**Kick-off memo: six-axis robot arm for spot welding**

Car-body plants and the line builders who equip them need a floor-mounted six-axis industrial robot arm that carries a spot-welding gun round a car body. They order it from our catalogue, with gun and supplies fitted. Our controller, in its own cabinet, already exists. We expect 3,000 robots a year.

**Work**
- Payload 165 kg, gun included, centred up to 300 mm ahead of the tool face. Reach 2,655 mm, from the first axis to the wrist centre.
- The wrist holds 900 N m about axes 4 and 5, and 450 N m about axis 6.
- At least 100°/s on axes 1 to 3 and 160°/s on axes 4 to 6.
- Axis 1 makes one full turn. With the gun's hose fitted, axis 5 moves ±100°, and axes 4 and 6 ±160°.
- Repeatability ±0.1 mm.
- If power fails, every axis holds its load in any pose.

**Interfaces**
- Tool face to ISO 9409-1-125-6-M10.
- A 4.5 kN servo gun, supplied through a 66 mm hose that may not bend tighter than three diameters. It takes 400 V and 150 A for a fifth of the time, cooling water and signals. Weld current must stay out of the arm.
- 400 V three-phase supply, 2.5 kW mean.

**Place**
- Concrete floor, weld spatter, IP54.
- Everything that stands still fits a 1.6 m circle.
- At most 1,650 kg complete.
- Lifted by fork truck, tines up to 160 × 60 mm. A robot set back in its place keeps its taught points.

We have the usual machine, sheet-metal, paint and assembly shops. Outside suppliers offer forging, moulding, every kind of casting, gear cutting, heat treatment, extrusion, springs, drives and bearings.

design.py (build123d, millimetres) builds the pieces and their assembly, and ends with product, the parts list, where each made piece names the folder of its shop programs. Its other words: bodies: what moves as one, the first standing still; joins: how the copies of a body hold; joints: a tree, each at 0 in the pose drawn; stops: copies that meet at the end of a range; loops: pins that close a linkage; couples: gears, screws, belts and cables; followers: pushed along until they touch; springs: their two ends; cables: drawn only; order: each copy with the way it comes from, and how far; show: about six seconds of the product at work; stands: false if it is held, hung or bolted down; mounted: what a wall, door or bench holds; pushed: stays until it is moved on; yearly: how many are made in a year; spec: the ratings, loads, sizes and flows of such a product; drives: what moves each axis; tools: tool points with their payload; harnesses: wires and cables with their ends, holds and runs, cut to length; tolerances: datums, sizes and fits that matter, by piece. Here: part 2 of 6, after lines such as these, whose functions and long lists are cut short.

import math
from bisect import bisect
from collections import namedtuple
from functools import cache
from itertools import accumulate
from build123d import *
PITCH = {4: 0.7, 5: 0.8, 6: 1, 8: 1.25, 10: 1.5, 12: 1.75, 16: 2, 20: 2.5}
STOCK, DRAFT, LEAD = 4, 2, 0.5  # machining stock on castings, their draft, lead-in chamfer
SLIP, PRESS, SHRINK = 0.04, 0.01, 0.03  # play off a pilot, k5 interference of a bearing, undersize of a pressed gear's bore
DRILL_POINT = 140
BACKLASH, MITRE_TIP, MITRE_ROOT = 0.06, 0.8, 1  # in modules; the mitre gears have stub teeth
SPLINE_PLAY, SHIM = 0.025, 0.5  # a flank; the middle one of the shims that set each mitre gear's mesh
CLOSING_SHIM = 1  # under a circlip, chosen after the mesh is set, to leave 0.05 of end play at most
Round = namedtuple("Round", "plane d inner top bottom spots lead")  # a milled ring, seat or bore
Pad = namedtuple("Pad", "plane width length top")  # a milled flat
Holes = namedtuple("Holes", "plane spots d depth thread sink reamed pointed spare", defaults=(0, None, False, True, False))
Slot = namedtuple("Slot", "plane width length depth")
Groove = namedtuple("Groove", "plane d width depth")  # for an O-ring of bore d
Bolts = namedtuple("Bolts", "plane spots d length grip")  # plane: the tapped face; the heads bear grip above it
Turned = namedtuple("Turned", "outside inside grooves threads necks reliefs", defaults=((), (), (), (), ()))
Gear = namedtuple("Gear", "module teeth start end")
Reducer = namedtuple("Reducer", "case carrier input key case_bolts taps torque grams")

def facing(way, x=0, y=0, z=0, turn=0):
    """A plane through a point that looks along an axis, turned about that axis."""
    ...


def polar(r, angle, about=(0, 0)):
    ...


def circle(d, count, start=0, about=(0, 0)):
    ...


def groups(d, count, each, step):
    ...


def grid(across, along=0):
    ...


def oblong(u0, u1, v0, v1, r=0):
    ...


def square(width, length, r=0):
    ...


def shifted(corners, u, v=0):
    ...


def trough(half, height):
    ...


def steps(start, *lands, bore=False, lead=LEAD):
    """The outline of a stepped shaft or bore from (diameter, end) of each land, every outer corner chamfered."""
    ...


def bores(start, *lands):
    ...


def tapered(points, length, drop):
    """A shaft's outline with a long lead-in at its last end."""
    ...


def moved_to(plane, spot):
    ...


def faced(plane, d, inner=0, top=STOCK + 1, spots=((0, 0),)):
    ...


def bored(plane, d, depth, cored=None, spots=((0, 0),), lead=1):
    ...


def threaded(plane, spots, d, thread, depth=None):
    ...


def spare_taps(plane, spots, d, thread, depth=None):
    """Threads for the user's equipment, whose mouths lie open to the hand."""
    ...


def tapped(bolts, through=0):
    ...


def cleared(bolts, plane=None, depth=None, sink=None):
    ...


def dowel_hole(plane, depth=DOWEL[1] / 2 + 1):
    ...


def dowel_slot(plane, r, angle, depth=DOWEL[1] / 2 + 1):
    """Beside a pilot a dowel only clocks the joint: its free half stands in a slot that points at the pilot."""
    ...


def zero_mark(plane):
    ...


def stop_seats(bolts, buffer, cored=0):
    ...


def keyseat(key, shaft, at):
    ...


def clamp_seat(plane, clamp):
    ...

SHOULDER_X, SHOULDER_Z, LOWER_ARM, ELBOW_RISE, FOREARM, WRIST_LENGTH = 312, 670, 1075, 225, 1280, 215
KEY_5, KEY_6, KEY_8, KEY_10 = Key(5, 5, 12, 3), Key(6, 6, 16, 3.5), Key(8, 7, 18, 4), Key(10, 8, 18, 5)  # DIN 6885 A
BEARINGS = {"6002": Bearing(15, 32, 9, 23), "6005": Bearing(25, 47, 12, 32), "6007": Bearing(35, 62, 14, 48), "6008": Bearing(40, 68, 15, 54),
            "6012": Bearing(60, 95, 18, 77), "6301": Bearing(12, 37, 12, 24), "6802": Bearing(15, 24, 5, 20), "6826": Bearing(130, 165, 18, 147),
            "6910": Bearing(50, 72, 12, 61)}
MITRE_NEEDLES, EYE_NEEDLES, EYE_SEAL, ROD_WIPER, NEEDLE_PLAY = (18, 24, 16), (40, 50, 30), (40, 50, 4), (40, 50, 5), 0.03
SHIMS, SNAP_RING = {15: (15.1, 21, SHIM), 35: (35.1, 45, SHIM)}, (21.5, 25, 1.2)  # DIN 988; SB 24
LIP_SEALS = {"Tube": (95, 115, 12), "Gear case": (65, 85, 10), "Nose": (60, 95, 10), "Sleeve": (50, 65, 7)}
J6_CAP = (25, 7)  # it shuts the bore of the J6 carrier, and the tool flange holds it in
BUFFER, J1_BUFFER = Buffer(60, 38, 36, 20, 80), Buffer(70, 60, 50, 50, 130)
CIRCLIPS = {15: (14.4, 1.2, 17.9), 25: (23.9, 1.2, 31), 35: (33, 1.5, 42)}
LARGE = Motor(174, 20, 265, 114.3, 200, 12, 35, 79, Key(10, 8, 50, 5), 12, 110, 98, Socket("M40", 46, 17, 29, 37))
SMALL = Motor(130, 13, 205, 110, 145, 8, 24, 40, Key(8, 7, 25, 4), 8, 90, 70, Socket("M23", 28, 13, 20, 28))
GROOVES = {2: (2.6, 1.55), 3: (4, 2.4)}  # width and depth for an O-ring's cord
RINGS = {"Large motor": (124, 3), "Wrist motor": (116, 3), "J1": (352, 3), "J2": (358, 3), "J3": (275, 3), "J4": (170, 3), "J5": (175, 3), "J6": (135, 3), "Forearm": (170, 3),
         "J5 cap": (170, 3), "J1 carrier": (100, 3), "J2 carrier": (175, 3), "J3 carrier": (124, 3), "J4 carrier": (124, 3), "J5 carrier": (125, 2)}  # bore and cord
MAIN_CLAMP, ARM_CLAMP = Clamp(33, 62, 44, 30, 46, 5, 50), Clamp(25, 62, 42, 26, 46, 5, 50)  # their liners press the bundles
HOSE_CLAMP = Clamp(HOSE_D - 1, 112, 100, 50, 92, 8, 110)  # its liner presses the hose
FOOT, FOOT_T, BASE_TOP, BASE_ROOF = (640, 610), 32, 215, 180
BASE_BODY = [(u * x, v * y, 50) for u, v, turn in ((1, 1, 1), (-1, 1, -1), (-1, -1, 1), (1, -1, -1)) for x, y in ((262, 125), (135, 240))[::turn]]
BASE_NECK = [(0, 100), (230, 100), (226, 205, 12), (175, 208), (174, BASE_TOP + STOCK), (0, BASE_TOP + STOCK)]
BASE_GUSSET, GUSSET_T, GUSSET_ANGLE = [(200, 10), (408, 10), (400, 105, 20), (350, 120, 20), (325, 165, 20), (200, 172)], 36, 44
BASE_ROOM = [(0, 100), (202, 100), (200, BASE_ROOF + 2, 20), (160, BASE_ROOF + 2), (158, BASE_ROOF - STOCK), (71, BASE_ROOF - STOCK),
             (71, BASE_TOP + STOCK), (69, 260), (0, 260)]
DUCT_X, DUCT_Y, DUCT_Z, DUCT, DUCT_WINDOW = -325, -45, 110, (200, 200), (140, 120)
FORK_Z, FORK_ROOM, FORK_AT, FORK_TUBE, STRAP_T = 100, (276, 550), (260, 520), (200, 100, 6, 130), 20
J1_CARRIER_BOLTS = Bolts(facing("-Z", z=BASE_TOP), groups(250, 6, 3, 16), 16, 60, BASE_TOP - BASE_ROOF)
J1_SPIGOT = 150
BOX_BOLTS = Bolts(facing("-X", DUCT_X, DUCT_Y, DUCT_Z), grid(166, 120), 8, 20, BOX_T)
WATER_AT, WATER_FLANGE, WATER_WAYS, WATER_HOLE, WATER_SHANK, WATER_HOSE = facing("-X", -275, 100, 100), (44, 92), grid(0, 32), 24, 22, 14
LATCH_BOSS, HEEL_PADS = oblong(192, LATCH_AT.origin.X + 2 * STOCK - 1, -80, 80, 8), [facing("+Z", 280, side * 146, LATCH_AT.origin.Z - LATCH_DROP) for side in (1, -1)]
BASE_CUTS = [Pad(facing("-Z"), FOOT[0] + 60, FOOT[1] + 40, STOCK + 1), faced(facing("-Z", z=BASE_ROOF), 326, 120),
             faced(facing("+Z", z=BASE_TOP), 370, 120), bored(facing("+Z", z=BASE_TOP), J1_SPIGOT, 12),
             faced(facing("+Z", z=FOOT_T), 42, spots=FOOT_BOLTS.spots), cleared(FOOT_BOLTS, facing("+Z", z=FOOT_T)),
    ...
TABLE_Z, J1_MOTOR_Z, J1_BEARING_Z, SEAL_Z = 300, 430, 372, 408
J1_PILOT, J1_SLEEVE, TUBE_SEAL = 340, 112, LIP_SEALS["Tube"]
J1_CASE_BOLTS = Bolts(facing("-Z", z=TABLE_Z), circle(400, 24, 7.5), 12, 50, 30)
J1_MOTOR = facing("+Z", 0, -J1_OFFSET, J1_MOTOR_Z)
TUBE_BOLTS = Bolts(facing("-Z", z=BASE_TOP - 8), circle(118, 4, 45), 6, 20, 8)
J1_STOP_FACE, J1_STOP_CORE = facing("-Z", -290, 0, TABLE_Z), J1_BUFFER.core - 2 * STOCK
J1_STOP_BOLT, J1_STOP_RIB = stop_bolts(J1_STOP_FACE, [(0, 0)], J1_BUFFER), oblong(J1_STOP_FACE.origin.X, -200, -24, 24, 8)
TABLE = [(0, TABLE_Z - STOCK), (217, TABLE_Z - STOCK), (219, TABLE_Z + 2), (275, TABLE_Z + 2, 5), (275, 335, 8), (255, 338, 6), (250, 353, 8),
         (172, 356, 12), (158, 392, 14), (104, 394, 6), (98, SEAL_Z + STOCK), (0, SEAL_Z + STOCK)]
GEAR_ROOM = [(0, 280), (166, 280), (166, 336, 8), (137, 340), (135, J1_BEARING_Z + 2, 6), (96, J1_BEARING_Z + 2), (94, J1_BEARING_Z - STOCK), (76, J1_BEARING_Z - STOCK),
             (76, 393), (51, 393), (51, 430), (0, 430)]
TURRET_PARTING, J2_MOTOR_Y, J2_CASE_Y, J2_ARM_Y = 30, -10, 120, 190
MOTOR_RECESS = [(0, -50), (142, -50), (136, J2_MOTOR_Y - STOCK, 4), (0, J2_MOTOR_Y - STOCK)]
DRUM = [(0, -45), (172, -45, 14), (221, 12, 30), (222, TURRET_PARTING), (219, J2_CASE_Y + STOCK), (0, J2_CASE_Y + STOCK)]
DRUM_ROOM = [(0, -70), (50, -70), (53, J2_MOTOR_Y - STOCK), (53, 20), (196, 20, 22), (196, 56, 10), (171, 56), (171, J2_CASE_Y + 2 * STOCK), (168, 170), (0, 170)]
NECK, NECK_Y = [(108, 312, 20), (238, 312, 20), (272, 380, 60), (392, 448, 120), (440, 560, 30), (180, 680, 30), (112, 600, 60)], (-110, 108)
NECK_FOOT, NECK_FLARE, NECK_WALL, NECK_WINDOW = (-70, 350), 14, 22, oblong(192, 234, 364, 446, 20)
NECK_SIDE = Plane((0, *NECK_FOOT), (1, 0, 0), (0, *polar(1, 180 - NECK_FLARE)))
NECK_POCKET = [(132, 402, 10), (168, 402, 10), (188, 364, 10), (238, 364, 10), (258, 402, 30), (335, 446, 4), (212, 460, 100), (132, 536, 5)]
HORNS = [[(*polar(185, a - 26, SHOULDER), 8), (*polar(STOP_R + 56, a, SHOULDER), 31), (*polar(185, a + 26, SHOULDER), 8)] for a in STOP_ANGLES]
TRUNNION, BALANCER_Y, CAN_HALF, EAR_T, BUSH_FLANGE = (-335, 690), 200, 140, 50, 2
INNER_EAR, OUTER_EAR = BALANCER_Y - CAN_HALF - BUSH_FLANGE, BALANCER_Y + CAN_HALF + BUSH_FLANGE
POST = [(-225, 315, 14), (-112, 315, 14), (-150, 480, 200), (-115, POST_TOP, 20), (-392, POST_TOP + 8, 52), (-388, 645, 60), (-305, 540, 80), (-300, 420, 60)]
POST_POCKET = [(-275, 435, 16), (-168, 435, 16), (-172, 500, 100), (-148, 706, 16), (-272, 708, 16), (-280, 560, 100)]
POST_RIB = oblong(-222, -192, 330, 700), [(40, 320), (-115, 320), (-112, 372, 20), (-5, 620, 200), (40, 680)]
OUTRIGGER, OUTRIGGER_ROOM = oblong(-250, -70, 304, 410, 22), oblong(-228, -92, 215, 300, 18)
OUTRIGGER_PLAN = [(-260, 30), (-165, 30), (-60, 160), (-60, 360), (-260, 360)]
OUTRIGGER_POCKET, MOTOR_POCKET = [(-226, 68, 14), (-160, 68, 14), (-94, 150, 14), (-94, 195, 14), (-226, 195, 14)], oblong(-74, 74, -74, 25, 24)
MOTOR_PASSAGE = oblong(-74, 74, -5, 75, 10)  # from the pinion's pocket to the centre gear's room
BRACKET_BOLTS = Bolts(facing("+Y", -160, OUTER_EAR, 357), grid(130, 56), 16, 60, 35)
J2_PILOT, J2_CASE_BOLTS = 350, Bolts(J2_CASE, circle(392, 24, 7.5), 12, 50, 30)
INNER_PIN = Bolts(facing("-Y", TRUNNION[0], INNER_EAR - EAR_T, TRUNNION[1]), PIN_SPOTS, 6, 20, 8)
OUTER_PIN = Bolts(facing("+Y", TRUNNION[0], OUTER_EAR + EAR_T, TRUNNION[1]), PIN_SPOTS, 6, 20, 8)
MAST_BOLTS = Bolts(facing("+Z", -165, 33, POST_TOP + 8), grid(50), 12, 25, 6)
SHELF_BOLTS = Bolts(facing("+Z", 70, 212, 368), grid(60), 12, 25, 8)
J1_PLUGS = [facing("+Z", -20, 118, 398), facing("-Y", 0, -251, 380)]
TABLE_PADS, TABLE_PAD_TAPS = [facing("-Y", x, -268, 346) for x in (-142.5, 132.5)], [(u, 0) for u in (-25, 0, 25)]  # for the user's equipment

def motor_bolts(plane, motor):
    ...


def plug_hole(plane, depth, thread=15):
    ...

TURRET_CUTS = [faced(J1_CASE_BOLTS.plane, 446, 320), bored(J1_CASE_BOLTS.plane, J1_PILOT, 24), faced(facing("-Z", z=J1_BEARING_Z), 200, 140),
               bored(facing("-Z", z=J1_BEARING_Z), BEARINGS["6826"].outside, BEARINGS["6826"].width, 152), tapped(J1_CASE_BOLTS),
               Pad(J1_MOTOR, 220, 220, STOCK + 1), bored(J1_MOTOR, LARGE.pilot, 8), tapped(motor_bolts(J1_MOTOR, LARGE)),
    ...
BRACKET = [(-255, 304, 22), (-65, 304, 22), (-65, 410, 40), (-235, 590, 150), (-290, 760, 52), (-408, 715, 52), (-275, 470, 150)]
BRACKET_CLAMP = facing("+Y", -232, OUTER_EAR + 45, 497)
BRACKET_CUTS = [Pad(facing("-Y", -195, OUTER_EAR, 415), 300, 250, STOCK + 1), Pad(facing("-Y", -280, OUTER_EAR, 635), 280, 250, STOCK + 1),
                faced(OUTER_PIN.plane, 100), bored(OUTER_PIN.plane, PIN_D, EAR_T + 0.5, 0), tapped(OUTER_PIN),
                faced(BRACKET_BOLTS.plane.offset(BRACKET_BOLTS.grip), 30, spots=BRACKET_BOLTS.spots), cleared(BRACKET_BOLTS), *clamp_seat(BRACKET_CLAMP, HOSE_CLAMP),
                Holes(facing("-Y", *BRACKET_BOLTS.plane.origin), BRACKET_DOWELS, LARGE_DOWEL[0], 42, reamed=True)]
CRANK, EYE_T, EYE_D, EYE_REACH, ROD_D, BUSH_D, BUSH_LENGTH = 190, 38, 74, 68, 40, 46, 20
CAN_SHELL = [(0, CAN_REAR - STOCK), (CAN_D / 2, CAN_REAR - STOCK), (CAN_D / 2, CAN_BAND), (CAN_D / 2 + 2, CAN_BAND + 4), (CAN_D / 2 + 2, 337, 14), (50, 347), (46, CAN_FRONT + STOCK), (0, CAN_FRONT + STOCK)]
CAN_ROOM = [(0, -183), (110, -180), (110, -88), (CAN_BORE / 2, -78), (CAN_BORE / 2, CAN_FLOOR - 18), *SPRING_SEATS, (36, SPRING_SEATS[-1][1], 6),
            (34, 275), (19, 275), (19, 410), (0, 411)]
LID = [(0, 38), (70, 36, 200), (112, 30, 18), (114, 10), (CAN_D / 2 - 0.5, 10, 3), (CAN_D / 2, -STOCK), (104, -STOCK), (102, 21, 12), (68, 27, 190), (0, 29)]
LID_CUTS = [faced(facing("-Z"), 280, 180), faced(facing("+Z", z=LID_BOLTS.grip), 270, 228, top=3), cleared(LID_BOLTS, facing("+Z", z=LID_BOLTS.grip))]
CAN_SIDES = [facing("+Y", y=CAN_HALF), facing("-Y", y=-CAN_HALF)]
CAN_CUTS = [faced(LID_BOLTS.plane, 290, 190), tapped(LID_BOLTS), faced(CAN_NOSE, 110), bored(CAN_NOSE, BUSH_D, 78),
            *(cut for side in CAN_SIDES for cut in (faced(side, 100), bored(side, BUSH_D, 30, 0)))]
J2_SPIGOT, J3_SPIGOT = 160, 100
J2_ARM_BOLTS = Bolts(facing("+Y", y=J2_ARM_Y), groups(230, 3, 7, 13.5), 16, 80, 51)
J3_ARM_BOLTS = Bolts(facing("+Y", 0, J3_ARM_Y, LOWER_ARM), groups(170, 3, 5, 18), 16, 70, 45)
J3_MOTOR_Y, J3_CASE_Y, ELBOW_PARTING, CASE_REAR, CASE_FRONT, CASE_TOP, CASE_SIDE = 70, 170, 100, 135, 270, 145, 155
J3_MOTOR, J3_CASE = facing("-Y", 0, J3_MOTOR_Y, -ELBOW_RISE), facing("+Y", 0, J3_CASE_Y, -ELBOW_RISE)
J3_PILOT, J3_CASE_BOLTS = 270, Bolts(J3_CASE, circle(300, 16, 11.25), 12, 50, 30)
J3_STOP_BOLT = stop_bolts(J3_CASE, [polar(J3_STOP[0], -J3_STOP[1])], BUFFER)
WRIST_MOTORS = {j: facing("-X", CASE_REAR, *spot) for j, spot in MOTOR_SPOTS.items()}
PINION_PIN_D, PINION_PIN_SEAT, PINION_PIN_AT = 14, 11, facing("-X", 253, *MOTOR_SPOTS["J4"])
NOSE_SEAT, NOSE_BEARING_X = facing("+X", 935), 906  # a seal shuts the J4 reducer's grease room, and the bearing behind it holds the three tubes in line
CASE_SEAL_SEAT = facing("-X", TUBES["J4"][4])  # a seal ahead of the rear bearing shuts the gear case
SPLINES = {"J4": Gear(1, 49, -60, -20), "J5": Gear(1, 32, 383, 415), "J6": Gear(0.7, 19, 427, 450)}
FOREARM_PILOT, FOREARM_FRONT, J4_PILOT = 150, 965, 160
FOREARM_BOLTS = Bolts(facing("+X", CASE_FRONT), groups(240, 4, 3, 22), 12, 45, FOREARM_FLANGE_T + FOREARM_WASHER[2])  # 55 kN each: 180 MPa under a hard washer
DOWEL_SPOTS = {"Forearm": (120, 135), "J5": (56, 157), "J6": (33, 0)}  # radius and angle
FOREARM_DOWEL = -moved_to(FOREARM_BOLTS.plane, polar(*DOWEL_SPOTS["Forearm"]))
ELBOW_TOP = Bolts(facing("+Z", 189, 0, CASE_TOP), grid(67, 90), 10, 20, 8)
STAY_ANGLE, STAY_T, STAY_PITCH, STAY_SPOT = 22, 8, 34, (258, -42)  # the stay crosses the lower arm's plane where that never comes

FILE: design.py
STAY_FOOT, STAY_HOLES = [(-56, 0), (STAY_T, 0), (STAY_T, 25)], shifted(grid(STAY_PITCH), *STAY_SPOT)
STAY = [(228, 24), (288, 24), (288, 25, 0), (298, 25, 4), (298, 2, 4), (425, 2, 25), (425, 200, 25), (375, 248, 20), (280, 248, 6), (280, 183, 6), (385, 183, 10),
        (385, 46, 10), (228, 46, 10)]
STAY_CLAMP = facing("+Y", 298, STAY_T, 215)
STAY_TAPS = shifted(grid(0, ARM_CLAMP.pitch), STAY_CLAMP.origin.X, STAY_CLAMP.origin.Z)
STAY_AT = facing("+Y", 0, CASE_SIDE, -ELBOW_RISE, -STAY_ANGLE)
STAY_BOLTS = Bolts(moved_to(STAY_AT, STAY_SPOT), grid(STAY_PITCH), 8, 20, STAY_T)
CASE_CLAMP = facing("-Y", 200, -CASE_SIDE + 5, 45)
J3_PLUGS = [moved_to(J3_MOTOR, spot) for spot in ((0, -104), (-102, 30))]
CASE_PLUGS = [facing("-Y", 200, -CASE_SIDE + 5, 100), facing("+Y", 178, CASE_SIDE, -25)]
MOTOR_SEATS = {j: bored(plane, SMALL.pilot, 8) for j, plane in WRIST_MOTORS.items()}
MOTOR_TAP_DRILLED = 15.5  # the holes for a wrist motor's screws lie outside its O-ring, and stay blind in the gear case's cored wall
PINION_PIN_HOLE = Holes(PINION_PIN_AT, [(0, 0)], PINION_PIN_D, PINION_PIN_SEAT, reamed=True)
ELBOW_CUTS = [faced(J3_CASE, 350, 240), faced(J3_CASE, 84, spots=J3_STOP_BOLT.spots), bored(J3_CASE, J3_PILOT, 52), tapped(J3_CASE_BOLTS), *stop_seats(J3_STOP_BOLT, BUFFER),
              Pad(STAY_BOLTS.plane, 80, 54, STOCK + 1), tapped(STAY_BOLTS),
              faced(J3_MOTOR, 250, 90), bored(J3_MOTOR, LARGE.pilot, 8), tapped(motor_bolts(J3_MOTOR, LARGE)), *clamp_seat(CASE_CLAMP, ARM_CLAMP),
              *(faced(p, 34) for p in CASE_PLUGS), *(plug_hole(p, 34) for p in J3_PLUGS + CASE_PLUGS), dowel_slot(FOREARM_BOLTS.plane, *DOWEL_SPOTS["Forearm"]),
              faced(FOREARM_BOLTS.plane, 290, 120), bored(FOREARM_BOLTS.plane, FOREARM_PILOT, 12), Groove(FOREARM_BOLTS.plane, RINGS["Forearm"][0], *GROOVES[3]), tapped(FOREARM_BOLTS),
              Pad(facing("-X", CASE_REAR, 0, 70), 340, 176, STOCK + 1), Pad(facing("-X", CASE_REAR, -50, -65), 236, 206, STOCK + 1),
              *MOTOR_SEATS.values(), *(tapped(motor_bolts(p, SMALL))._replace(depth=MOTOR_TAP_DRILLED) for p in WRIST_MOTORS.values()), PINION_PIN_HOLE,
              Pad(ELBOW_TOP.plane, 120, 140, STOCK + 1), tapped(ELBOW_TOP)]
# along the forearm, half width, fullness
FOREARM_ROWS = [(288, 106, 2), (340, 101, 2), (410, 82, 2.2), (480, 71, 2.6), (600, 69, 2.8), (860, 68, 2.8), (905, 72, 2.3), (945, 92, 2)]
FOREARM_ROOT = [(0, 263), (79, 263), (79, CASE_FRONT - STOCK), (136, CASE_FRONT - STOCK), (136, 298, 3), (0, 298)]
FOREARM_NOSE = [(0, 935), (114, 935, 10), (114, FOREARM_FRONT + STOCK), (0, FOREARM_FRONT + STOCK)]
FOREARM_ROOM = [(0, 199), (38, 200), (38, 302), (88, 302, 10), (87, 340, 60), (68, 410, 200), (57, 480, 200), (56, 883, 20), (42, 898), (42, 935), (62, 935), (70, 945),
                (70, 1030), (0, 1032)]
FOREARM_PADS, FOREARM_PAD_Z = (422.5, 592.5, 762.5), (84, 74, 74)
FOREARM_PANELS, PANEL_HALF = oblong(420, 885, -73, 73, 8), 32  # a raised flat on each side
PAD_BOLTS = [Bolts(facing("+Z", x, 0, z), grid(0, 45), 10, 20, 8) for x, z in zip(FOREARM_PADS, FOREARM_PAD_Z)]
J4_CASE_BOLTS = Bolts(facing("+X", FOREARM_FRONT), circle(208, 16, 11.25), 8, 70, 50)
J4_PLUGS = [facing(side, 944).offset(114) for side in ("+Z", "-Z")]
RETAINER, RETAINER_BOLTS = (87, 148), Bolts(facing("-X", 267), circle(137, 4, 45), 4, 10, 3)  # it shuts the J4 shaft's bearing in
FOREARM_CUTS = [faced(facing("-X", 267), 170, 70), Round(facing("-X", CASE_FRONT), 290, FOREARM_PILOT - SLIP, 8, 0, [(0, 0)], 0), bored(facing("-X", 267), 95 - PRESS, 18, 76),
                bored(CASE_SEAL_SEAT, LIP_SEALS["Gear case"][1], LIP_SEALS["Gear case"][2] + 2, 76),
                cleared(FOREARM_BOLTS, facing("-X", CASE_FRONT), 30), tapped(RETAINER_BOLTS), dowel_hole(FOREARM_DOWEL),
                faced(J4_CASE_BOLTS.plane, 246, 120), bored(J4_CASE_BOLTS.plane, J4_PILOT, 14, 140), tapped(J4_CASE_BOLTS), bored(NOSE_SEAT, 95 - PRESS, NOSE_SEAT.origin.X - NOSE_BEARING_X + 2, 84),
                *(cut for p in J4_PLUGS for cut in (faced(p, 34), plug_hole(p, 54))),
                *(cut for b in PAD_BOLTS for cut in (Pad(b.plane, 44, 84, STOCK + 4), spare_taps(b.plane, b.spots, 10, 15)))]

# ---------------------------------------------------------------- wrist

Mitre = namedtuple("Mitre", "module teeth face bore floor recess back nose end key")
MITRE_30, MITRE_18 = Mitre(2.5, 30, 11, 35, 34, 48, 49, 46, 52 - SHIM, KEY_6), Mitre(2.5, 18, 7.5, 15, 16, 24, 30, 21, 32 - SHIM, KEY_5)
NECK_REAR, BOX_RIGHT, BOX_LEFT, CHEEK, LEFT_CHEEK, RIGHT_FACE, LEFT_FACE, SLEEVE_Y, BARREL_FRONT = -245, -52, 61, 58, 64, -92, 111, 78, 170
J4_CARRIER_BOLTS = Bolts(facing("+X", NECK_REAR), circle(164, 12, 15), 10, 40, 22)
WRIST_BACK = faced(J4_CARRIER_BOLTS.plane.offset(J4_CARRIER_BOLTS.grip), 200, 145, top=6)
# along the neck, half width, half height, fullness
NECK_ROWS = [(-230, 69, 69, 2), (-200, 65, 65, 2.2), (-175, 57, 56, 3), (-130, 54, 52, 3.2), (-80, 52, 51, 3), (-20, 48, 50, 3)]
WRIST_FLANGE = [(0, NECK_REAR - STOCK), (95, NECK_REAR - STOCK), (95, NECK_REAR + 24, 3), (0, NECK_REAR + 24)]
WRIST_BOX = [(0, BOX_RIGHT - STOCK), (68, BOX_RIGHT - STOCK), (68, -24, 20), (58, 0, 30), (56, BOX_LEFT + STOCK), (0, BOX_LEFT + STOCK)]
NECK_ROOM = [(0, -301), (37, -300), (37, -192), (42, -186), (41, -60), (40.5, -26), (0, -26)]
BOX_ROOM = [(0, -101), (41, -100), (41, -48), (45, -44), (45, 35, 8), (32, 35), (32, 49), (28.5, 49), (28.5, 100), (0, 101)]
CARTRIDGE_D, J5_SPIGOT, J5_PILOT, J6_PILOT, SLEEVE_D = 82, 90, 170, 130, 50
CARTRIDGE = Turned(steps(52, (78, 195), (CARTRIDGE_D - SLIP, 239), (110 - SLIP, 250)), bores(52, (62, 66), (56, 236), (62, 250)))  # its flange is the pilot of the J4 carrier
CARTRIDGE_BOLTS = Bolts(facing("-X", -239), circle(96, 4, 45), 5, 12, 5)
J5_CARRIER_BOLTS = Bolts(facing("-Y", y=BOX_RIGHT), groups(112, 1, 13, 23), 10, 80, 65)  # they grip with 4,150 N m, and a dowel keeps the joint clocked
CARRIER_DOWELS = {"J5": facing("-Z", *polar(*DOWEL_SPOTS["J5"]), -40), "J6": facing("+Z", *polar(*DOWEL_SPOTS["J6"]), 25)}  # on the reducers
NECK_PLUG = facing("+Y", -158, 58)
# In the wrist body as in the bend housing, both seats of J5 are bored in one set-up, from the reducer's side
SUPPORT_Y = 41
BODY_SEATS = [bored(J5_CARRIER_BOLTS.plane, J5_SPIGOT, 6), bored(facing("-Y", y=35), 72 - PRESS, SUPPORT_Y + BEARINGS["6910"].width - 35)]
WRIST_CUTS = [faced(facing("-X", NECK_REAR), 210, 60), bored(facing("-X", NECK_REAR), 110, 6, 74), bored(CARTRIDGE_BOLTS.plane, CARTRIDGE_D, 54, 74),
              tapped(CARTRIDGE_BOLTS), cleared(J4_CARRIER_BOLTS, facing("-X", NECK_REAR)),
              faced(J5_CARRIER_BOLTS.plane, 170, 60), *BODY_SEATS, tapped(J5_CARRIER_BOLTS),
              dowel_slot(J5_CARRIER_BOLTS.plane, *DOWEL_SPOTS["J5"]),
              faced(facing("+Y", y=BOX_LEFT), 140, 40), bored(facing("+Y", y=BOX_LEFT), LIP_SEALS["Sleeve"][1], LIP_SEALS["Sleeve"][2] + 2), faced(NECK_PLUG, 56), plug_hole(NECK_PLUG, 20)]
CROSS_GEAR, LAY_GEAR, SPUR_Y = Gear(2, 64, 7, 20), Gear(2, 44, 7, 20), 83
LAY_X = CROSS_GEAR.module * (CROSS_GEAR.teeth + LAY_GEAR.teeth) / 2
SPUR_BLANKS = {g: Turned(steps(0, (22, g.start), (g.module * (g.teeth + 2), g.end)), bores(0, (15, g.end))) for g in (CROSS_GEAR, LAY_GEAR)}
NEEDLES_Z, J6_CLIP_Z = 33, 410  # needles carry the first J6 mitre gear; the ball bearing at the far end takes only its thrust
J5_CLIP_Z = CARTRIDGE.inside[-1][1] + CLOSING_SHIM
CUP_SEAT = MITRE_NEEDLES[1] - 2 * PRESS  # N6, which alone holds a drawn cup
J5_SHAFT = Turned(tapered(steps(32, (40, 34), (35 + PRESS, 256), (34, SPLINES["J5"].end), lead=0.6), 4, 2.4),
                  bores(32, (CUP_SEAT, NEEDLES_Z + MITRE_NEEDLES[2]), (21, J6_CLIP_Z - 5), (24 - PRESS, SPLINES["J5"].end)), [(35, J5_CLIP_Z - 0.1)],
                  necks=[(34.5, 68, 234), (29, 368, SPLINES["J5"].start)], reliefs=[(SNAP_RING[1], J6_CLIP_Z, J6_CLIP_Z + SNAP_RING[2] + 0.1)])
# Each gear screw draws its gear, with shim and inner ring, against a shoulder of the shaft, so that no ball feels it
J6_SHAFT = Turned(tapered(steps(16.5, (15 + PRESS, 32), (MITRE_NEEDLES[0], 52), (18.5, 55), (19, 402), (17.5, J6_CLIP_Z - 5), (15 + PRESS, 420), (14.7, SPLINES["J6"].end), lead=0.3), 3, 1.8),
                  grooves=[(15, J6_CLIP_Z)], necks=[(11.5, 414, SPLINES["J6"].start)])
CROSS_SHAFT = Turned(steps(16.5, (15 + PRESS, 41), (20, 74), (15 + PRESS, 102.5)))
J5_SHAFT_KEY, J6_SHAFT_KEY, CROSS_SHAFT_KEYS = (KEY_6, 35, 43), (KEY_5, 15, 24.5), (24.5, 93)
J5_SHAFT_CUTS = [keyseat(*J5_SHAFT_KEY)]
SHAFT_TAPS = [threaded(facing(side, z=z), [(0, 0)], 5, 12) for side, z in (("-Z", 16.5), ("+Z", 102.5))]
J6_SHAFT_CUTS = [SHAFT_TAPS[0], keyseat(*J6_SHAFT_KEY)]
CROSS_SHAFT_CUTS = [*SHAFT_TAPS, *(keyseat(KEY_5, 15, z) for z in CROSS_SHAFT_KEYS)]
CARTRIDGE_CUTS = [cleared(CARTRIDGE_BOLTS, Plane.XY.offset(250), 11, 6)]
SLEEVE = Turned(tapered(steps(32, (SLEEVE_D - 0.02, SLEEVE_Y), (74, SPUR_Y))[::-1], 4, 1.5)[::-1], bores(32, (32 - PRESS, 41), (27, 74), (32 - PRESS, SPUR_Y)))
SLEEVE_BOLTS = [Bolts(facing("+Y", x, SLEEVE_Y), circle(62, 4, 45), 5, 12, 5) for x in (0, LAY_X)]
SLEEVE_CUTS = [cleared(SLEEVE_BOLTS[0], Plane.XY.offset(SPUR_Y))]
BARREL = [(0, 76), (14, 76), (84, 126, 10), (90, 140, 10), (90, BARREL_FRONT + STOCK), (0, BARREL_FRONT + STOCK)]
BARREL_ROOM = [(0, 100), (29, 100, 8), (32, 134), (61, 138), (61, 220), (0, 222)]
DISC_D, COVER_R, COVER_RIM, COVER_T = 220, (81, 61), 12, 3
GASKET_T, GASKET_SQUEEZED = 1, 0.8
J5_CASE_BOLTS = Bolts(facing("-Y", y=RIGHT_FACE), circle(198, 12, 15), 8, 45, 32)
J6_CASE_BOLTS = Bolts(facing("+X", BARREL_FRONT), circle(158, 12, 15), 8, 25, 12)
COVER_BOLTS = Bolts(facing("+Y", y=LEFT_FACE), [*(polar(COVER_R[0] - 6, a) for a in range(80, 281, 50)), *(polar(COVER_R[1] - 6, a, (LAY_X, 0)) for a in (-75, 0, 75)),
                                                *(polar(sum(COVER_R) / 2 - 6, a, (LAY_X / 2, 0)) for a in (-80, 80))], 5, 10, COVER_T + GASKET_SQUEEZED)
SPUR_PLUGS, J6_PLUG_PAD = [facing(side, -12, 94).offset(83) for side in ("+Z", "-Z")], facing("-Y", 125, RIGHT_FACE)
J6_PLUGS = [moved_to(J6_PLUG_PAD, spot) for spot in grid(0, 40)]
J5_CASE_SEAT = bored(J5_CASE_BOLTS.plane, J5_PILOT, 35)
SLEEVE_SEATS = [bored(bolts.plane, SLEEVE_D, depth) for bolts, depth in zip(SLEEVE_BOLTS, (SLEEVE_Y - LEFT_CHEEK + 1, 48))]
HAND_CUTS = [faced(J5_CASE_BOLTS.plane, 230, 130), J5_CASE_SEAT, tapped(J5_CASE_BOLTS),
             Pad(facing("+Y", 44, LEFT_FACE), 280, 190, STOCK + 1), tapped(COVER_BOLTS),
             *(cut for bolts, seat in zip(SLEEVE_BOLTS, SLEEVE_SEATS) for cut in (faced(bolts.plane, 78, 30), seat, tapped(bolts))),
             faced(J6_CASE_BOLTS.plane, 204, 100), bored(J6_CASE_BOLTS.plane, J6_PILOT, 28), tapped(J6_CASE_BOLTS),
             *(faced(p, 32) for p in SPUR_PLUGS), *(plug_hole(p, 25, 21) for p in SPUR_PLUGS), Pad(J6_PLUG_PAD, 52, 90, STOCK + 1), *(plug_hole(p, 74) for p in J6_PLUGS)]
CAP_HOLLOW = [(81, -STOCK), (79.5, 30, 8), (22, 31), (14, 21), (0, 21)]
J5_CAP = [(0, 35), (17, 35), (20, 38), (88, 37, 12), (90, 14), (109.4, 14, 3), (110, -STOCK), *CAP_HOLLOW]  # of iron, since the J5 case screws bear on it
CAP_PLUG = facing("+Z", z=33)
CAP_PLUG_CUTS = [faced(CAP_PLUG, 30, top=3), threaded(CAP_PLUG, [(0, 0)], 12, 17)]
CAP_CUTS = [faced(facing("-Z"), 240, 140), faced(facing("+Z", z=12), 230, 180, top=3), cleared(J5_CASE_BOLTS, facing("+Z", z=12), 12)]
# The tool flange is ISO 9409-1-125-6-M10.
FLANGE_T, ADAPTER_T = 20, 12
FLANGE = Turned(steps(-FLANGE_T, (146, -14), (160, 0), lead=1), bores(-FLANGE_T, (50, -13.5), (20, -8), (80, 0)))
FLANGE_BOLTS = Bolts(facing("+X", WRIST_LENGTH - FLANGE_T), circle(100, 12, 15), 8, 25, 11)
TOOL_PILOT, TOOL_PIN = 80, [polar(62.5, 90)]
INSULATOR = (10.4, 13, 32, 3)  # bore, outside, collar and its thickness; with the adapter it keeps weld current out of the arm
TOOL_BOLTS = Bolts(facing("+X"), circle(125, 6), 10, 45, 29)  # 40 kN each: 85 MPa on a collar, and 3,000 N m of grip
FLANGE_MARK = zero_mark(facing("+Y", 0, 80, -7))
FLANGE_CUTS = [cleared(FLANGE_BOLTS, Plane.XY, FLANGE_T, FLANGE_T - FLANGE_BOLTS.grip), tapped(TOOL_BOLTS._replace(plane=Plane.XY), FLANGE_T), Holes(Plane.XY, TOOL_PIN, 10, 11, reamed=True),
               dowel_slot(facing("+Z", z=-8), *DOWEL_SPOTS["J6"], FLANGE_T - 7)]
ADAPTER = Turned(steps(-6, (TOOL_PILOT - 0.1, 0), (160, ADAPTER_T), (TOOL_PILOT - 0.1, ADAPTER_T + 6)), bores(-6, (50, ADAPTER_T + 6)))
ADAPTER_CUTS = [cleared(TOOL_BOLTS, Plane.XY.offset(ADAPTER_T), ADAPTER_T), Holes(Plane.XY.offset(ADAPTER_T), TOOL_PIN, 10.2, ADAPTER_T + 1)]

# ---------------------------------------------------------------- cycloidal reducers; z = 0 is the face on which the case seats

REDUCERS = {
    "J1": Reducer(Turned(steps(-22, (J1_PILOT - SLIP, 0), (430, 30), (372, 80), lead=1), bores(-22, (122, -16), (300.1, 80))),
                  Turned(steps(-15.8, (300, 85), (J1_SPIGOT - SLIP, 93), lead=1), bores(-15.8, (120.1, 60), (TUBE_SEAL[0] + SLIP, 93))),
                  Turned(steps(-72, (J1_SLEEVE, -42), (120, 59.8)), bores(-72, (TUBE_SEAL[0] + 2, 59.8))), (KEY_10, J1_SLEEVE, -57), J1_CASE_BOLTS,
                  [(16, J1_CARRIER_BOLTS.spots, 85, 55), (6, TUBE_BOLTS.spots, 93, 78)], 4900, (33000, 38000, 3000)),
    "J2": Reducer(Turned(steps(-50, (J2_PILOT - SLIP, 0), (424, 30), (340, 50), lead=1), bores(-50, (58, -44), (290.1, 50))),
                  Turned(steps(-43.8, (290, 70), (J2_SPIGOT - SLIP, 78), lead=1), bores(-43.8, (56.1, -29.8), (38, 78))),
                  Turned(steps(-122, (54, -32), (36, 20))), None, J2_CASE_BOLTS, [(16, J2_ARM_BOLTS.spots, 70, 36)], 7000, (28000, 45000, 1500)),
    "J3": Reducer(Turned(steps(-50, (J3_PILOT - SLIP, 0), (326, 30), (266, 52), lead=1), bores(-50, (58, -44), (230.1, 52))),
                  Turned(steps(-43.8, (230, 65), (J3_SPIGOT - SLIP, 73), lead=1), bores(-43.8, (56.1, 0.2), (38, 73))),
                  Turned(steps(-92, (54, -2), (36, 50))), None, J3_CASE_BOLTS, [(16, J3_ARM_BOLTS.spots, 65, 35)], 4400, (17000, 26000, 1500)),
    "J4": Reducer(Turned(steps(-12, (J4_PILOT - SLIP, 0), (230, 64), lead=1), bores(-12, (56.1, 10), (185.1, 64))),
                  Turned(steps(10.2, (185, 70)), bores(10.2, (71, 40), (57, 64), (110, 70))),
                  Turned(tapered(steps(-60, (51, -20), (46, -12), (56, 10.1), (70, 39.9), (56, 55))[::-1], 4, 2.4)[::-1], bores(-60, (37, 55))), None, J4_CASE_BOLTS,
                  [(10, J4_CARRIER_BOLTS.spots, 70, 50)], 1200, (7000, 7500, 1000)),
    "J5": Reducer(Turned(steps(-32, (J5_PILOT - SLIP, 0), (218, 20), (156, 39), lead=1), bores(-32, (134.1, 35.2), (46.1, 39))),
                  Turned(steps(-44, (J5_SPIGOT - SLIP, -40), (134, 35)), bores(-44, (82, -39), (46.1, 35))),
                  Turned(steps(-63.5, (35, -40), (46, 38)), grooves=[(35, MITRE_30.floor + RIGHT_FACE - CLOSING_SHIM - CIRCLIPS[35][1])]), (KEY_6, 35, -49), J5_CASE_BOLTS, [], 1200, (4800, 5500, 900)),
    "J6": Reducer(Turned(steps(-26, (J6_PILOT - SLIP, 0), (178, 21), lead=1), bores(-26, (24.1, -22), (118.1, 21))),
                  Turned(steps(-21.8, (118, 25), (50 - SLIP, 31)), bores(-21.8, (J6_CAP[0], 31))),
                  Turned(steps(-45.5, (15, -30), (24, 22))), (KEY_5, 15, -37.5), J6_CASE_BOLTS, [(8, FLANGE_BOLTS.spots, 25, 8)], 600, (2700, 3400, 200)),
}
# The input gears of J2 and J3 run in no bearing of their own: a screw through each draws it against the collar of its motor's shaft
DRAWN_INPUTS, DRAW_SCREW_LENGTH = ("J2", "J3"), 90

# Zero marks, scribed when the arm is mastered (radius and height, from and to); those of J1 and J6 face a dimple in the base and the tool flange
CASE_MARKS = {"J1": (185, 187, 55, 81), "J2": (148, 171, 49, 51), "J3": (118, 134, 51, 53), "J4": (95, 116, 63, 65), "J5": (70, 83, -33, -31), "J6": (88, 90, 6, 22)}
CARRIER_MARKS = {"J2": (144, 146, 52, 68), "J3": (114, 116, 54, 63), "J4": (91.5, 93.5, 65, 69), "J5": (66, 68, -38, -33)}
# Grease outlets between main bearing and lip seal: face, thread and depth; that of J1 is the room's lowest point
CASE_PORTS = {"J1": (facing("-Y", 0, -185, 64), 12, 36), "J4": (facing("-X", -114, 0, 52), 8, 23), "J6": (facing("-X", -88, 0, 12), 8, 30)}

# ---------------------------------------------------------------- brackets and dress pack

GUIDE_X, GUIDE_HALF, GUIDE_Z, HOSE_Y = (-370, 510), 110, (182, 282), 45
GUIDE_INLET, HOSE_RING = (360, 165, 72), (792, HOSE_Y, 217)
RING_THROAT = 114  # the hose slides through the ring's wide throat, and slants in it by up to 35 degrees
CRADLE_T, CRADLE_LENGTH, CRADLE_SPOTS = ELBOW_TOP.grip, 110, shifted(grid(70), 0, 80)
CRADLE = trough(GUIDE_HALF + CRADLE_T, 96)
GUIDE_BOLTS = [Bolts(facing(side, ELBOW_TOP.plane.origin.X, y, CASE_TOP + CRADLE_SPOTS[0][1]), grid(70), 8, 20, CRADLE_T) for side, y in (("+Y", GUIDE_HALF), ("-Y", -GUIDE_HALF))]
GUN_HALF, GUN_YOKE_T, GUN_YOKE_HEIGHT, GUN_STAY_T, GUN_SPOTS = 110, 10, 148, 8, shifted(grid(70, 70), 125)
GUN_PLAY = 0.2  # each side of the gun, which its screws take up
GUN_YOKE = trough(GUN_HALF + GUN_PLAY + GUN_YOKE_T, 172)
GUN_YOKE_CUTS = [bored(facing("-Z"), TOOL_PILOT, GUN_YOKE_T + 1, TOOL_PILOT - 4), dowel_hole(facing("-Z", *TOOL_PIN[0]), GUN_YOKE_T + 2)]
GUN_BOLTS = [Bolts(facing(side).offset(GUN_HALF), GUN_SPOTS, 12, 35, GUN_PLAY + GUN_YOKE_T + stay) for side, stay in (("+Y", GUN_STAY_T), ("-Y", 0))]
# The stay's end is bent outward, so that the hose leaves its clamp away from the wrist
GUN_TAB_ROOT, GUN_TAB_BEND, GUN_TAB_ANGLE, GUN_TAB_LENGTH, GUN_TAB_EDGES, GUN_TAB_CORNER = -10, -25, 60, 180, (112, 230), 10
GUN_TAB = [polar(GUN_TAB_LENGTH, 180 - GUN_TAB_ANGLE, (GUN_TAB_BEND, 0)), (GUN_TAB_BEND, 0), (GUN_TAB_ROOT, 0)]
GUN_CLAMP_SPOT = (-150, 170)  # on the tab, from its bend
GUN_CLAMP = Plane(Pos(GUN_TAB_BEND, 0) * Rot(0, GUN_TAB_ANGLE, 0) * Pos(*GUN_CLAMP_SPOT, GUN_STAY_T))
GUN_STAY = [(10, GUN_TAB_EDGES[0], 40), (68, 50, 40), (68, -56, 10), (182, -56, 10), (182, 60, 30), (0, GUN_TAB_EDGES[1], 20)]
GUN_AXIS_Z, GUN_STROKE, GUN_TIP = 120, 110, 620  # new electrodes meet after this stroke
GUN_OVERTRAVEL = 20  # what the actuator has left then, for worn caps and the spring of the arm
GUN_BODY = [(45, -90, 10), (200, -90, 30), (250, -170, 30), (420, -170, 10), (420, 60, 10), (45, 60, 4)]
GUN_TRANSFORMER, GUN_BOX = (50, 235, 60, 170, 90), (20, 195, 170, 270, 80)
GUN_ARM = [(420, -60), (420, -160), (560, -230, 120), (880, -230, 150), (860, 145, 12), (810, 145, 12), (800, -140, 90), (580, -140, 80)]


# ---------------------------------------------------------------- sketches and bodies


def outline(corners, plane=Plane.XY):
    """A face through corners (u, v), rounded where a corner has a radius as well."""
    points, marks = [Vector(c[0], c[1]) for c in corners], []
    for k, corner in enumerate(corners):
        here = points[k]
        if len(corner) < 3 or not corner[2]:
            marks.append([here])
            continue
        back, on = (points[k - 1] - here).normalized(), (points[(k + 1) % len(points)] - here).normalized()
        half = math.acos(back.dot(on)) / 2
        leg = corner[2] / math.tan(half)
        marks.append([here + back * leg, here + (back + on).normalized() * (corner[2] / math.sin(half) - corner[2]), here + on * leg])
    if sum(a.cross(b).Z for a, b in zip(points, points[1:] + points[:1])) < 0:
        marks = [mark[::-1] for mark in marks[::-1]]
    edges = []
    for mark, following in zip(marks, marks[1:] + marks[:1]):
        if len(mark) == 3:
            edges.append(Edge.make_three_point_arc(*mark))
        if (following[0] - mark[-1]).length > 1e-6:
            edges.append(Edge.make_line(mark[-1], following[0]))
    return plane * Face(Wire(edges))


def side_view(y):
    """The plane at y whose u and v are x and z; it looks along -y."""
    return facing("-Y", y=y)


def spun(profile, plane=Plane.XY):
    with BuildPart() as body:
        revolve(outline(profile, Plane.XZ), Axis.Z)
    return plane * body.part


def rod(d, plane, start, end):
    return Solid.make_cylinder(d / 2, end - start, plane.offset(start))


def prism(corners, plane, start, end):
    return Solid.extrude(outline(corners, plane.offset(start)), plane.z_dir * (end - start))


def slab(corners, plane, up, down=0, edge=0, draft=DRAFT):
    """A cast block that is widest on its plane, drafted both ways from it, its outer edges rounded."""
    with BuildPart() as body:
        for reach, way in ((up, 1), (down, -1)):
            if reach:
                extrude(outline(corners) if way > 0 else -outline(corners), reach, taper=draft)
        if edge:
            levels = body.edges().group_by(Axis.Z)
            fillet(levels[-1] + (levels[0] if down else []), edge)
    return plane * body.part


def boss(plane, d, depth):
    """A cast boss under a machined face, with its stock."""
    return Solid.make_cone(d / 2 + (depth + STOCK) * math.tan(math.radians(3)), d / 2, depth + STOCK, plane.offset(-depth))


def pad(plane, width, length, depth):
    grown = 2 * (depth + STOCK) * math.tan(math.radians(DRAFT))
    return slab(square(width + grown, length + grown, 8), plane.offset(-depth), depth + STOCK)


def link(r0, r1, span):
    """Corners of the outline round two circles that lie span apart."""
    lean = math.degrees(math.asin((r0 - r1) / span))
    rear, front = (90 + lean) / 2, (90 - lean) / 2
    return [*((*polar(r0 / math.cos(math.radians(rear)), 180 + s * rear), r0) for s in (-1, 1)),
            *((*polar(r1 / math.cos(math.radians(front)), s * front, (span, 0)), r1) for s in (-1, 1))]


def section(x, y0, y1, z0, z1, n, mid):
    """The outline across a link at x, widest at mid and drafted from there. n: 2 an ellipse, 6 nearly square."""
    y, half, edges = (y0 + y1) / 2, (y1 - y0) / 2, []
    for high in (z1 - mid, z0 - mid):
        lean = math.tan(math.radians(DRAFT)) * abs(high)
        turns = [k * math.pi / 400 for k in range(401)]
        rise = [abs(math.sin(t)) ** (2 / n) if 0 < k < 400 else 0 for k, t in enumerate(turns)]
        fine = [Vector(x, y + (half - lean * r) * math.copysign(abs(math.cos(t)) ** (2 / n), math.cos(t)), mid + high * r) for t, r in zip(turns, rise)]
        run = [0, *accumulate((b - a).length for a, b in zip(fine, fine[1:]))]
        spots = [(bisect(run, s := run[-1] * k / 16) - 1, s) for k in range(1, 16)]
        points = [fine[0], *(fine[i] + (fine[i + 1] - fine[i]) * ((s - run[i]) / (run[i + 1] - run[i])) for i, s in spots), fine[-1]]
        ways = [Vector(0, -lean, way * high).normalized() * (run[-1] / 16) for way in (1, -1)]
        edges.append(Edge.make_spline(points, ways, parameters=list(range(17)), scale=False))
    return Wire(edges)


def flowing(rows, plane=Plane.XY, count=16):
    """A smooth solid along x through rows (x, y0, y1, z0, z1, n, mid), lofted at even steps on curves that never overshoot them."""
    gaps = [b[0] - a[0] for a, b in zip(rows, rows[1:])]
    rates = [[(v - u) / h for u, v in zip(a, b)] for a, b, h in zip(rows, rows[1:], gaps)]
    slopes = [rates[0], *([2 * p * q / (p + q) if p * q > 0 else 0 for p, q in zip(a, b)] for a, b in zip(rates, rates[1:])), rates[-1]]
    wires = []
    for i in range(count):
        x = rows[0][0] + i * sum(gaps) / (count - 1)
        k = min(bisect([r[0] for r in rows], x), len(gaps)) - 1
        t, h = (x - rows[k][0]) / gaps[k], gaps[k]
        wires.append(plane * section(*((1 + 2 * t) * (1 - t) ** 2 * a + t * (1 - t) ** 2 * h * p + t * t * (3 - 2 * t) * b + t * t * (t - 1) * h * q
                                       for a, b, p, q in zip(rows[k], rows[k + 1], slopes[k], slopes[k + 1]))))
    return Solid.make_loft(wires)


def hole_profile(holes):
    """Half section of a drilled hole; threads stand at their major diameter."""
    drill = (holes.d - PITCH[holes.d] if holes.thread else holes.d) / 2
    points = [(0, 0)]
    for d, depth in (holes.sink or (0, 0), (holes.d, holes.thread), (2 * drill, holes.depth)):
        if depth:
            points += [(d / 2, points[-1][1]), (d / 2, -depth)]
    return [*points, (0, -holes.depth - holes.pointed * drill / math.tan(math.radians(DRILL_POINT / 2)))]


def cutter_for(cut):
    """Wide open faces take the face mill, all else an end mill."""
    width = min(cut.width, cut.length) if isinstance(cut, Pad) else (cut.d - cut.inner) / 2 if cut.inner else cut.d
    if isinstance(cut, Pad):
        return 50 if width > 136 or width > 100 and cut.width != cut.length else 20
    return 50 if width >= (50 if cut.inner else 100) and not cut.bottom else 20 if cut.d > 24 else 10

def cut_shapes(cut):
    if isinstance(cut, Pad):
        return [prism(square(cut.width, cut.length, cutter_for(cut) / 2), cut.plane, 0, cut.top)]
    if isinstance(cut, Slot):
        return [prism(square(cut.length, cut.width, cut.width / 2), cut.plane, -cut.depth, 1)]
    r = cut.d / 2
    if isinstance(cut, Groove):
        return [spun(oblong(r, r + cut.width, -cut.depth, 1), cut.plane)]
    if isinstance(cut, Holes):
        profile = hole_profile(cut)
    elif cut.bottom:
        profile = [(0, 0), (r + cut.lead, 0), (r, -cut.lead), (r, cut.bottom), (0, cut.bottom)]
    else:
        profile = oblong(cut.inner / 2, r, 0, cut.top)
    shape = spun(profile)
    return [cut.plane.location * Pos(*spot) * shape for spot in cut.spots]


def machine(cuts):
    """Cuts faces, seats and slots, then holes, into the part that is being built."""
    for cut in cuts:
        if not isinstance(cut, Holes):
            add(cut_shapes(cut), mode=Mode.SUBTRACT, clean=False)
    holes = [shape for cut in cuts if isinstance(cut, Holes) for shape in cut_shapes(cut)]
    if holes:
        add(holes, mode=Mode.SUBTRACT)


def blend(part, shape, radius):
    """Joins a shape to a casting, with a fillet where the two meet."""
    add(shape)
    fillet(part.edges(Select.NEW), radius)


def half_section(piece):
    inside = piece.inside or [(0, piece.outside[0][1]), (0, piece.outside[-1][1])]
    return outline([*piece.outside, *inside[::-1]], Plane.XZ)


def groove_section(shaft, at):
    """A DIN 471 groove."""
    groove, thick, _ = CIRCLIPS[shaft]
    return outline(oblong(groove / 2, shaft, at, at + thick + 0.1), Plane.XZ)


def keyway_top(key, bore):
    return round(bore / 2 + key.height - key.depth + 0.3, 1)


def keyway(key, bore, z=0):
    return outline(oblong(0, keyway_top(key, bore), -key.width / 2, key.width / 2), Plane.XY.offset(z))


def half_tooth(r, module, teeth):
    """Half the angle that an involute tooth of 20 degrees takes at radius r, in degrees."""
    pressure = math.radians(20)
    here = math.acos(min(1, module * teeth / 2 * math.cos(pressure) / r))
    return math.degrees((math.pi / 2 - BACKLASH) / teeth + math.tan(pressure) - pressure - math.tan(here) + here)


def tooth_gaps(gear):
    """The ring round a spur gear's teeth, which the hob takes away."""
    pitch = gear.module * gear.teeth / 2
    root, tip = pitch - 1.25 * gear.module, pitch + 1.1 * gear.module
    foot = max(root, pitch * math.cos(math.radians(20)))
    edges = []
    for k in range(gear.teeth):
        middle = 360 * k / gear.teeth
        rising, falling = ([polar(r, middle + s * half_tooth(r, gear.module, gear.teeth)) for r in (root, foot, (foot + tip) / 2, tip)] for s in (-1, 1))
        following = polar(root, middle + 360 / gear.teeth - half_tooth(root, gear.module, gear.teeth))
        edges += [Edge.make_three_point_arc(*rising[1:]), Edge.make_line(rising[3], falling[3]), Edge.make_three_point_arc(*falling[1:]), Edge.make_line(falling[0], following)]
        if foot > root:
            edges += [Edge.make_line(*rising[:2]), Edge.make_line(*falling[:2])]
    return Plane.XY.offset(gear.start) * Face(Wire.make_circle(tip + 2), [Wire(edges)])


def spline_socket(spline):
    """Corners of the broach for an inner spline."""
    radii = [spline.module * (spline.teeth / 2 + height) for height in (-1.2, -0.4, 0.4, 1.2)]
    return [polar(r, 360 * k / spline.teeth + side * (half_tooth(r, spline.module, spline.teeth) + math.degrees(SPLINE_PLAY / r)))
            for k in range(spline.teeth) for side in (-1, 1) for r in radii[::-side]]


def mitre_point(gear, height, scale=1):
    """Radius and distance from the apex of a point on the back cone, height above the pitch cone."""
    pitch = gear.module * gear.teeth / 2
    return scale * (pitch + height / math.sqrt(2)), scale * (pitch - height / math.sqrt(2))


def mitre_toe(gear):
    return 1 - gear.face / (gear.module * gear.teeth / math.sqrt(2))


def mitre_blank(gear):
    """The apex is the origin. The teeth end on a flat at the toe and on a cylinder at the heel."""
    heel, toe = mitre_point(gear, MITRE_TIP * gear.module), mitre_point(gear, MITRE_TIP * gear.module, mitre_toe(gear))
    front = min(toe[1], gear.floor)
    outside = [(toe[0] * front / toe[1], front), heel, (heel[0], gear.back - 3), (heel[0] - 3, gear.back), (gear.nose / 2, gear.back), (gear.nose / 2, gear.end)]
    recess = [(gear.recess, gear.floor)] if front < gear.floor else []
    return Turned(outside, bores(front, *recess, (gear.bore, gear.end)))


def mitre_flank(gear):
    """Points of one flank of the gap at angle 0, on the back cone, from the root to past the tip (Tredgold's involute)."""
    virtual = gear.teeth * math.sqrt(2)
    points = []
    for height in (-MITRE_ROOT, -0.4, 0.2, MITRE_TIP + 0.1):
        r, z = mitre_point(gear, height * gear.module)
        angle = (180 / virtual - half_tooth(gear.module * (virtual / 2 + height), gear.module, virtual)) * math.sqrt(2)
        points.append(Vector(*polar(r, angle), z))
    return points


def mitre_gap(gear):
    flank = mitre_flank(gear)
    rim = [*flank, *(Vector(p.X, -p.Y, p.Z) for p in flank[::-1])]
    return Solid.make_loft([Wire.make_polygon([p * scale for p in rim]) for scale in (0.5, 1.3)], ruled=True)


# ---------------------------------------------------------------- castings: the skin with its stock, the cores, and the machined piece


@cache
def base_skin():
    with BuildPart() as skin:
        ground = Plane.XY.offset(-STOCK)
        add(slab(square(*FOOT, 45), ground, FOOT_T + STOCK + 3, edge=5))
        blend(skin, slab(BASE_BODY, Plane.XY, 174, edge=12, draft=3), 8)
        add(spun(BASE_NECK))
        for angle in (GUSSET_ANGLE, -GUSSET_ANGLE, 180 + GUSSET_ANGLE, 180 - GUSSET_ANGLE):
            blade = slab(oblong(150, 450, -GUSSET_T / 2 - 3, GUSSET_T / 2 + 3), ground, 200) & prism(BASE_GUSSET, Plane.XZ, -GUSSET_T, GUSSET_T)
            add(blade.rotate(Axis.Z, angle))
        add(slab(square(320, FOOT[1] - 12, 18), ground, FORK_Z + STOCK - 3))
        for side in (1, -1):
            add(pad(facing("+Z", 0, side * 273, FORK_Z), 290, 42, 6))
        add(slab(oblong(DUCT_X - 5.8, -150, DUCT_Y - DUCT[0] / 2, DUCT_Y + DUCT[0] / 2, 10), ground, DUCT[1], edge=5, draft=1.1))
        add([slab(LATCH_BOSS, ground, 172, draft=1.2), *(boss(plane, 36, 8) for plane in HEEL_PADS)])
        add(slab(shifted(oblong(-7, 60, -28, 28, 8), WATER_AT.origin.X, WATER_AT.origin.Y), ground, 156, draft=1.2))
    return skin.part


def base_cores():
    with BuildPart() as room:
        ground = Plane.XY.offset(-STOCK)
        add([spun(BASE_ROOM), slab([(0.9 * x, 0.9 * y, 40) for x, y, _ in BASE_BODY], ground, 156, 66, 14, 3), slab(square(*FORK_ROOM, 24), ground, 68, 40, 10, 3)])
        extrude(outline(square(*DUCT_WINDOW, 25), BOX_BOLTS.plane.offset(20)), -250)
        extrude(outline(LATCH_BOSS, Plane.XY.offset(20)), BASE_TOP, mode=Mode.SUBTRACT)
    return [room.part]


def make_base():
    with BuildPart() as base:
        add(base_skin())
        add(base_cores(), mode=Mode.SUBTRACT)
        machine(BASE_CUTS)
    return base.part


def across(corners, parting, y0, y1, edge=0):
    """A cast wall drawn in side view, from y0 to y1."""
    return slab(corners, side_view(parting), parting - y0, y1 - parting, edge)


def turret_neck():
    with BuildPart() as neck:
        add(across(NECK, TURRET_PARTING, *NECK_Y))
        split(bisect_by=NECK_SIDE, keep=Keep.BOTTOM)
        fillet(neck.faces().sort_by(SortBy.AREA)[-2:].edges(), 14)
    return neck.part


def neck_core():
    with BuildPart() as core:
        add(prism(NECK_POCKET, side_view(NECK_Y[1] - NECK_WALL), 0, 170))
        split(bisect_by=NECK_SIDE.offset(-NECK_WALL), keep=Keep.BOTTOM)
        add(prism(NECK_WINDOW, side_view(0), 0, 140))
    return core.part


@cache
def turret_skin():
    shoulder = facing("+Y", SHOULDER_X, 0, SHOULDER_Z, -90)
    with BuildPart() as skin:
        add(spun(DRUM, shoulder))
        blend(skin, turret_neck(), 8)
        add([across(horn, TURRET_PARTING, 20, J2_CASE_Y + STOCK) for horn in HORNS])
        add(spun(MOTOR_RECESS, shoulder), mode=Mode.SUBTRACT)
        blend(skin, spun(TABLE), 4)
        blend(skin, across(POST, TURRET_PARTING, INNER_EAR - EAR_T + 3, INNER_EAR - 3, 8), 8)
        blend(skin, slab(square(LARGE.square + 14, LARGE.square + 14, 24), J1_MOTOR.offset(-100), 100 + STOCK), 5)
        add(across(POST_RIB[0], TURRET_PARTING, -130, 35) & prism(POST_RIB[1], Plane.YZ, -300, -100))
        add(prism(OUTRIGGER, Plane.XZ, -OUTER_EAR - STOCK, 0) & prism(OUTRIGGER_PLAN, Plane.XY, TABLE_Z, J1_MOTOR_Z))
        add([boss(J1_STOP_FACE, 92, 92), prism(J1_STOP_RIB, Plane.XY, TABLE_Z + 20, TABLE_Z + 86)])
        add(slab(POST_POCKET, side_view(INNER_EAR), 22, edge=6, draft=6), mode=Mode.SUBTRACT)
        add([boss(INNER_PIN.plane, 84, 12), boss(facing("+Y", TRUNNION[0], INNER_EAR, TRUNNION[1]), 70, 12)])
        add([pad(MAST_BOLTS.plane, 80, 26, 14), pad(SHELF_BOLTS.plane, 96, 40, 38), *(boss(plane, 26, 10) for plane in J1_PLUGS)])
        add([slab(square(90, 40, 10), plane.offset(-290), 290 + STOCK, draft=1.1) for plane in TABLE_PADS])
    return skin.part


def turret_cores():
    gear_room = spun(GEAR_ROOM) + rod(LARGE.pilot - 2 * STOCK, J1_MOTOR, -60, 20) + rod(72, J1_MOTOR, -95, 0) + rod(50, J1_MOTOR, -108, 0)
    gear_room += [prism(MOTOR_POCKET, J1_MOTOR, -88, -30), prism(MOTOR_PASSAGE, J1_MOTOR, -100, -60)]
    return [gear_room, prism(OUTRIGGER_ROOM, Plane.XY, 280, 390), spun(DRUM_ROOM, facing("+Y", SHOULDER_X, 0, SHOULDER_Z)),
            neck_core(), prism(OUTRIGGER_POCKET, Plane.XY, 356, 430), rod(J1_STOP_CORE, J1_STOP_FACE, STOCK - J1_BUFFER.seat, 20)]


def make_turret():
    with BuildPart() as turret:
        add(turret_skin())
        add(turret_cores(), mode=Mode.SUBTRACT)
        machine(TURRET_CUTS)
    return turret.part


@cache
def balancer_bracket_skin():
    with BuildPart() as skin:
        back = Plane(side_view(OUTER_EAR - STOCK).origin, (1, 0, 0), (0, 1, 0))
        add(slab([(x, -z, r) for x, z, r in BRACKET], back, BRACKET_BOLTS.grip + STOCK + 3, edge=7))
        add(boss(OUTER_PIN.plane, 86, 20))
        add(pad(BRACKET_CLAMP, HOSE_CLAMP.length, HOSE_CLAMP.width, 12))
    return skin.part


def make_balancer_bracket():
    with BuildPart() as bracket:
        add(balancer_bracket_skin())
        machine(BRACKET_CUTS)
    return bracket.part


@cache
def balancer_can_skin():
    with BuildPart() as skin:
        add(spun(CAN_SHELL, facing("+X", turn=90)))
        add([boss(side, 76, 24) for side in CAN_SIDES])
    return skin.part


def balancer_can_cores():
    return [spun(CAN_ROOM, facing("+X", turn=90))]


def make_balancer_can():
    with BuildPart() as can:
        add(balancer_can_skin())
        add(balancer_can_cores(), mode=Mode.SUBTRACT)
        machine(CAN_CUTS)
    return can.part


def make_balancer_lid():
    with BuildPart() as lid:
        revolve(outline(LID, Plane.XZ), Axis.Z)
        machine(LID_CUTS)
    return lid.part


@cache
def rod_eye_skin():
    with BuildPart() as skin:
        high = EYE_T / 2 + 3
        add(spun([(0, -high), (EYE_D / 2 - 1, -high), (EYE_D / 2, 0), (EYE_D / 2 - 1, high), (0, high)]))
        add(spun([(0, 20), (18, 20), (18, EYE_REACH + 3), (0, EYE_REACH + STOCK)], facing("-X")))
    return skin.part
